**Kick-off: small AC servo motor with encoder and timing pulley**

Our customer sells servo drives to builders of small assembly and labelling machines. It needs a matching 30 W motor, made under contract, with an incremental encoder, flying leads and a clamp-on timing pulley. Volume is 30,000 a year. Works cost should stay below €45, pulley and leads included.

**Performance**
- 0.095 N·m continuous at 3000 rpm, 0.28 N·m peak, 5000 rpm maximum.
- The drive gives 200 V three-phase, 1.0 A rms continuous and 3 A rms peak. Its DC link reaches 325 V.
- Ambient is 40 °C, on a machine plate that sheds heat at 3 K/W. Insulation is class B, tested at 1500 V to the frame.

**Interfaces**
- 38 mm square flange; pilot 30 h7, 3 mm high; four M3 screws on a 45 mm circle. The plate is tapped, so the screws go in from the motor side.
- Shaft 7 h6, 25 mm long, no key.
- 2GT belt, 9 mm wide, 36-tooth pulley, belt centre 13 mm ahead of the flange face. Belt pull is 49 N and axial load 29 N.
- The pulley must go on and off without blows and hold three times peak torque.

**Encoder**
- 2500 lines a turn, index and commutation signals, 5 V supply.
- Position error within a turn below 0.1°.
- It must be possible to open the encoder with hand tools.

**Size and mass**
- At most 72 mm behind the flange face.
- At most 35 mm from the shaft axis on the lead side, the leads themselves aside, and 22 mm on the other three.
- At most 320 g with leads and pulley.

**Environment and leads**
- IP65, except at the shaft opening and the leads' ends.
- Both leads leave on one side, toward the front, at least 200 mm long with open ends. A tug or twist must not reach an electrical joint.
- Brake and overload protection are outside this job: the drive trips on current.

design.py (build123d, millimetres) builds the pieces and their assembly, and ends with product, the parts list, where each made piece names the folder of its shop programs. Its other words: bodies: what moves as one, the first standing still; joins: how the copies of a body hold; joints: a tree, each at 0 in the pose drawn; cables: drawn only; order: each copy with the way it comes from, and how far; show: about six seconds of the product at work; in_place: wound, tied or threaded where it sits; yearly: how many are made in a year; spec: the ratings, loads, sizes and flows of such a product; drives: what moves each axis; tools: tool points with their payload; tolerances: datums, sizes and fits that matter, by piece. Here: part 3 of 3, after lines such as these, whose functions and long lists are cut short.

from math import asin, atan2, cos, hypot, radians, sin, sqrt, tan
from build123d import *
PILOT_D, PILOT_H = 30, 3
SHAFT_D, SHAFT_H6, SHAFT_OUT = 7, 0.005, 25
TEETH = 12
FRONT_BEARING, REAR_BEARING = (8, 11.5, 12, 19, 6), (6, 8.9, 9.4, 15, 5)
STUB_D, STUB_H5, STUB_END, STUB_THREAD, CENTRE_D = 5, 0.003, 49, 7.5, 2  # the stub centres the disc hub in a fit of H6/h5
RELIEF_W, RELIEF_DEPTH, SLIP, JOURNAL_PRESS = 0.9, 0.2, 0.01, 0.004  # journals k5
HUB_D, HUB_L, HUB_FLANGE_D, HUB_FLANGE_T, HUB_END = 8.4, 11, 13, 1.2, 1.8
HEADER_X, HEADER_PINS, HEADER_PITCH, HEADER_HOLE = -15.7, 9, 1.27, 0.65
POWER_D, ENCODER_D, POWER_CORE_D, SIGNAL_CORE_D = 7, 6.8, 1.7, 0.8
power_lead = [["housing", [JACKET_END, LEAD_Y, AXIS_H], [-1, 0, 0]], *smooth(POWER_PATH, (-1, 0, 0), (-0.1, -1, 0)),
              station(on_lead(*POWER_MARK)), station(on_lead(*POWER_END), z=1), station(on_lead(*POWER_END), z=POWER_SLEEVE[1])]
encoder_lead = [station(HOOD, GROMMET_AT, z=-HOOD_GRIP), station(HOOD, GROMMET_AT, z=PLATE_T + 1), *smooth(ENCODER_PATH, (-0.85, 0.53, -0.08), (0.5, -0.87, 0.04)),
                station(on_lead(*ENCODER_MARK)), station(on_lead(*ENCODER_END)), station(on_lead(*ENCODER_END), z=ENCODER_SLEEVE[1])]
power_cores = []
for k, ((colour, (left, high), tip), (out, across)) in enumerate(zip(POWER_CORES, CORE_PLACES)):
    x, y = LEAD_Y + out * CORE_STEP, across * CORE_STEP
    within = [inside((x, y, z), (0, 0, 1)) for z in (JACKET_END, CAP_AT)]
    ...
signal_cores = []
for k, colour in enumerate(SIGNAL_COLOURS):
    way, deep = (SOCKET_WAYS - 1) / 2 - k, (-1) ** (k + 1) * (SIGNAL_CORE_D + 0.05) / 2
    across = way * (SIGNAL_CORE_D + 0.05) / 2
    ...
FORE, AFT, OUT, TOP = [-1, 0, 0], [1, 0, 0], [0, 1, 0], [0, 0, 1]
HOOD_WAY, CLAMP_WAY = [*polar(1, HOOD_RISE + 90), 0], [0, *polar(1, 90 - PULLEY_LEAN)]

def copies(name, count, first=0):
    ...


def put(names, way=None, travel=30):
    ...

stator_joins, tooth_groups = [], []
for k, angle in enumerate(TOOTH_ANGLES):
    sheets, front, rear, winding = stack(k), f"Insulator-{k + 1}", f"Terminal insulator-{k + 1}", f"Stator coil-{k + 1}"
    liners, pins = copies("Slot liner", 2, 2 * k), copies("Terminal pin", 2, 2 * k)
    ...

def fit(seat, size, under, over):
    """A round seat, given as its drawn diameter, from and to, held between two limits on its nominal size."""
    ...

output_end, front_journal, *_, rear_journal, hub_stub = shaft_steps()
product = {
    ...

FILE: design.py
    # Rails, both from the servo drive in its cabinet, which also has the fuse, the overload trip and the stop circuit:
    #   U, V, W: PWM to 200 V, 1.0 A rms, 4.3 A peak; power lead 4 x 0.5 mm2, soldered in the connection board;
    #   its earth core ends in the lug on the rear bracket's bare pad. The seam welds tie all laminations together, the tie screws clamp the stack's ground
    #   faces between the brackets' bare ones, and they and their copper washers bond the front bracket a second time
    #   5 V, 0.15 A: encoder lead to the encoder board, which feeds the detector and the temperature sensor and returns A, B, Z and serial commutation as RS-422 pairs; the detector regulates the emitter
    # The motor has no brake or fan. The encoder board has still to get its line driver and the controller that reads the temperature sensor and sends the serial signal; the drive has still to switch off on the reading. Both leads end in cut cores; the cores inside a jacket and the screen aren't drawn
    "cables": [
        {"d": POWER_D, "finish": "black rubber", "through": power_lead},
        {"d": ENCODER_D, "finish": "black rubber", "through": encoder_lead},
        *power_cores,
        *signal_cores,
    ],
    "order": [
        *tooth_groups,
        # The welded ring is ground on its mandrel in one holding: the spigots to size, and the faces just bare, which isn't drawn
        # The power lead, which carries its bush, grip ring and gasket, is soldered in the board before the stator goes on
        {"group": "stator", "steps": [put("@tooth 1"), *[put(f"@tooth {k + 1}", AFT, 25) for k in range(1, TEETH)], {"put": copies("End tape", 2), "in_place": "wound"},
                                    put("Connection board-1", AFT, 5), {"put": ["Stator coat-1"], "in_place": "poured"}]},  # rolled on and cured
        {"group": "rotor", "steps": [put("Shaft-1"), put("Rotor core-1", AFT, 40), put("Rotor magnet-1", AFT, 40), put(["Front bearing inner ring-1", "Front bearing outer ring-1"], FORE, 35)]},
        {"group": "front", "steps": [put("Front bracket-1"), put("Wave washer-1", AFT, 20)]},
        {"group": "base", "steps": [put("Encoder base-1"), put("Dowel-1", FORE, 8)]},
        {"group": "detector", "steps": [put("Detector board-1"), put(["Photodetector-1", "Mask-1"], AFT, 5), put("Header socket-1", AFT, 5)]},
        {"group": "disc", "steps": [put("Disc hub-1"), put("Code disc-1", AFT, 8)]},
        {"group": "board", "steps": [put("Encoder board-1"), put("Encoder socket-1", AFT, 5), put("Temperature sensor-1", AFT, 5), put("Emitter-1", FORE, 5), put(["Header strip-1", *copies("Header pin", HEADER_PINS)], FORE, 5)]},
        {"group": "hood", "steps": [put("Hood plate-1"), put("Grommet-1", HOOD_WAY, 8), put("Grip ring-2", [-v for v in HOOD_WAY], 8)]},
        {"group": "cover", "steps": [put("Encoder cover-1"), put("@hood", HOOD_WAY, 15)]},
        put("Rear bracket-1"), put(["Rear bearing inner ring-1", "Rear bearing outer ring-1"], FORE, 20), put("Bearing retainer-1", FORE, 15), put(copies("Retainer screw", 2), AFT, 12),
        put("Barrier-1", FORE, 15), put("@stator", FORE, 20),
        put("@rotor", FORE, 45),  # a sleeve through the nose backs the rear inner ring, so that the press doesn't load the balls
        put("@front", FORE, 45), put(copies("Sealing washer", 4), FORE, 10), put(copies("Tie screw", 4), FORE, 40),
        put("Cap gasket-1", OUT, 10), put("Lead bush-1", OUT, 10), put("Grip ring-1", OUT, 10), put("Earth lug-1", OUT, 10), put("Earth screw-1", OUT, 10),
        put("Power cap-1", OUT, 15), put(copies("Cap screw", 2), OUT, 20),
        put("@base", AFT, 15), put("@detector", AFT, 15), put(copies("Detector screw", 2), AFT, 15), put("Gap shim-1", AFT, 20), put("@disc", AFT, 25),
        put("Emitter holder-1", AFT, 20), put("@board", AFT, 15), put(copies("Encoder screw", 2), AFT, 25),
        # The encoder now runs on a test lead. Direct current locks the rotor; the pin key turns the hub to the edge of track U and holds it while the screw is tightened through the key
        put("Hub screw-1", AFT, 15), put("Dust seal-1", AFT, 5),
        # The detector's screws, only snug so far, are tightened through the board's notches once it is trimmed to its strongest signal
        put("Cover gasket-1", AFT, 30), put("Encoder plug-1", OUT, 10), put("@cover", AFT, 35), put(copies("Cover screw", 4), AFT, 35),
        put(["Rating plate-1", "Type label-1"], TOP, 10),
        put("Pulley-1", FORE, 25), put("Half clamp-1", CLAMP_WAY, 15), put(copies("Spring washer", 2), CLAMP_WAY, 10), put(copies("Clamp screw", 2), CLAMP_WAY, 20),
        {"put": ["Power sleeve-1", "Encoder sleeve-1", "Power marker-1", "Encoder marker-1"], "in_place": "threaded"}, {"put": ["Cable tie-1"], "in_place": "tied"},
    ],
    "show": [{"move": {"shaft": 450}, "seconds": 1.5}, {"move": {"shaft": 0}, "seconds": 1.5}, {"move": {"shaft": 1440}, "seconds": 3, "steady": True}],
    "tolerances": {
        "Front bracket": {"features": [fit((PILOT_D - SLIP, -PILOT_H, 0), PILOT_D, -0.021, 0)]},  # pilot h7
        "Shaft": {"features": [
            fit(output_end, SHAFT_D, -0.009, 0),  # h6
            fit(front_journal, FRONT_BEARING[0], 0.001, 0.007), fit(rear_journal, REAR_BEARING[0], 0.001, 0.006),  # k5
            fit(hub_stub, STUB_D, -0.005, 0),  # h5
        ]},
        "Disc hub": {"features": [{"at": [STUB_D / 2, 0, HUB_L / 2], "size": "H6"}]},
    },
    "spec": {
        "grams": 293,
        "volts": 200, "watts": 30, "ip": 65,  # except at the shaft opening and the leads' ends
        "mates": [["Front bracket-1", "PCD 45"]],
        "loads": [{"joint": "shaft", "newton_metres": 0.28}, {"on": "Shaft-1", "newtons": 29, "way": AFT}, {"on": "Pulley-1", "newtons": 49, "way": [0, 0, -1]}],
    },
}
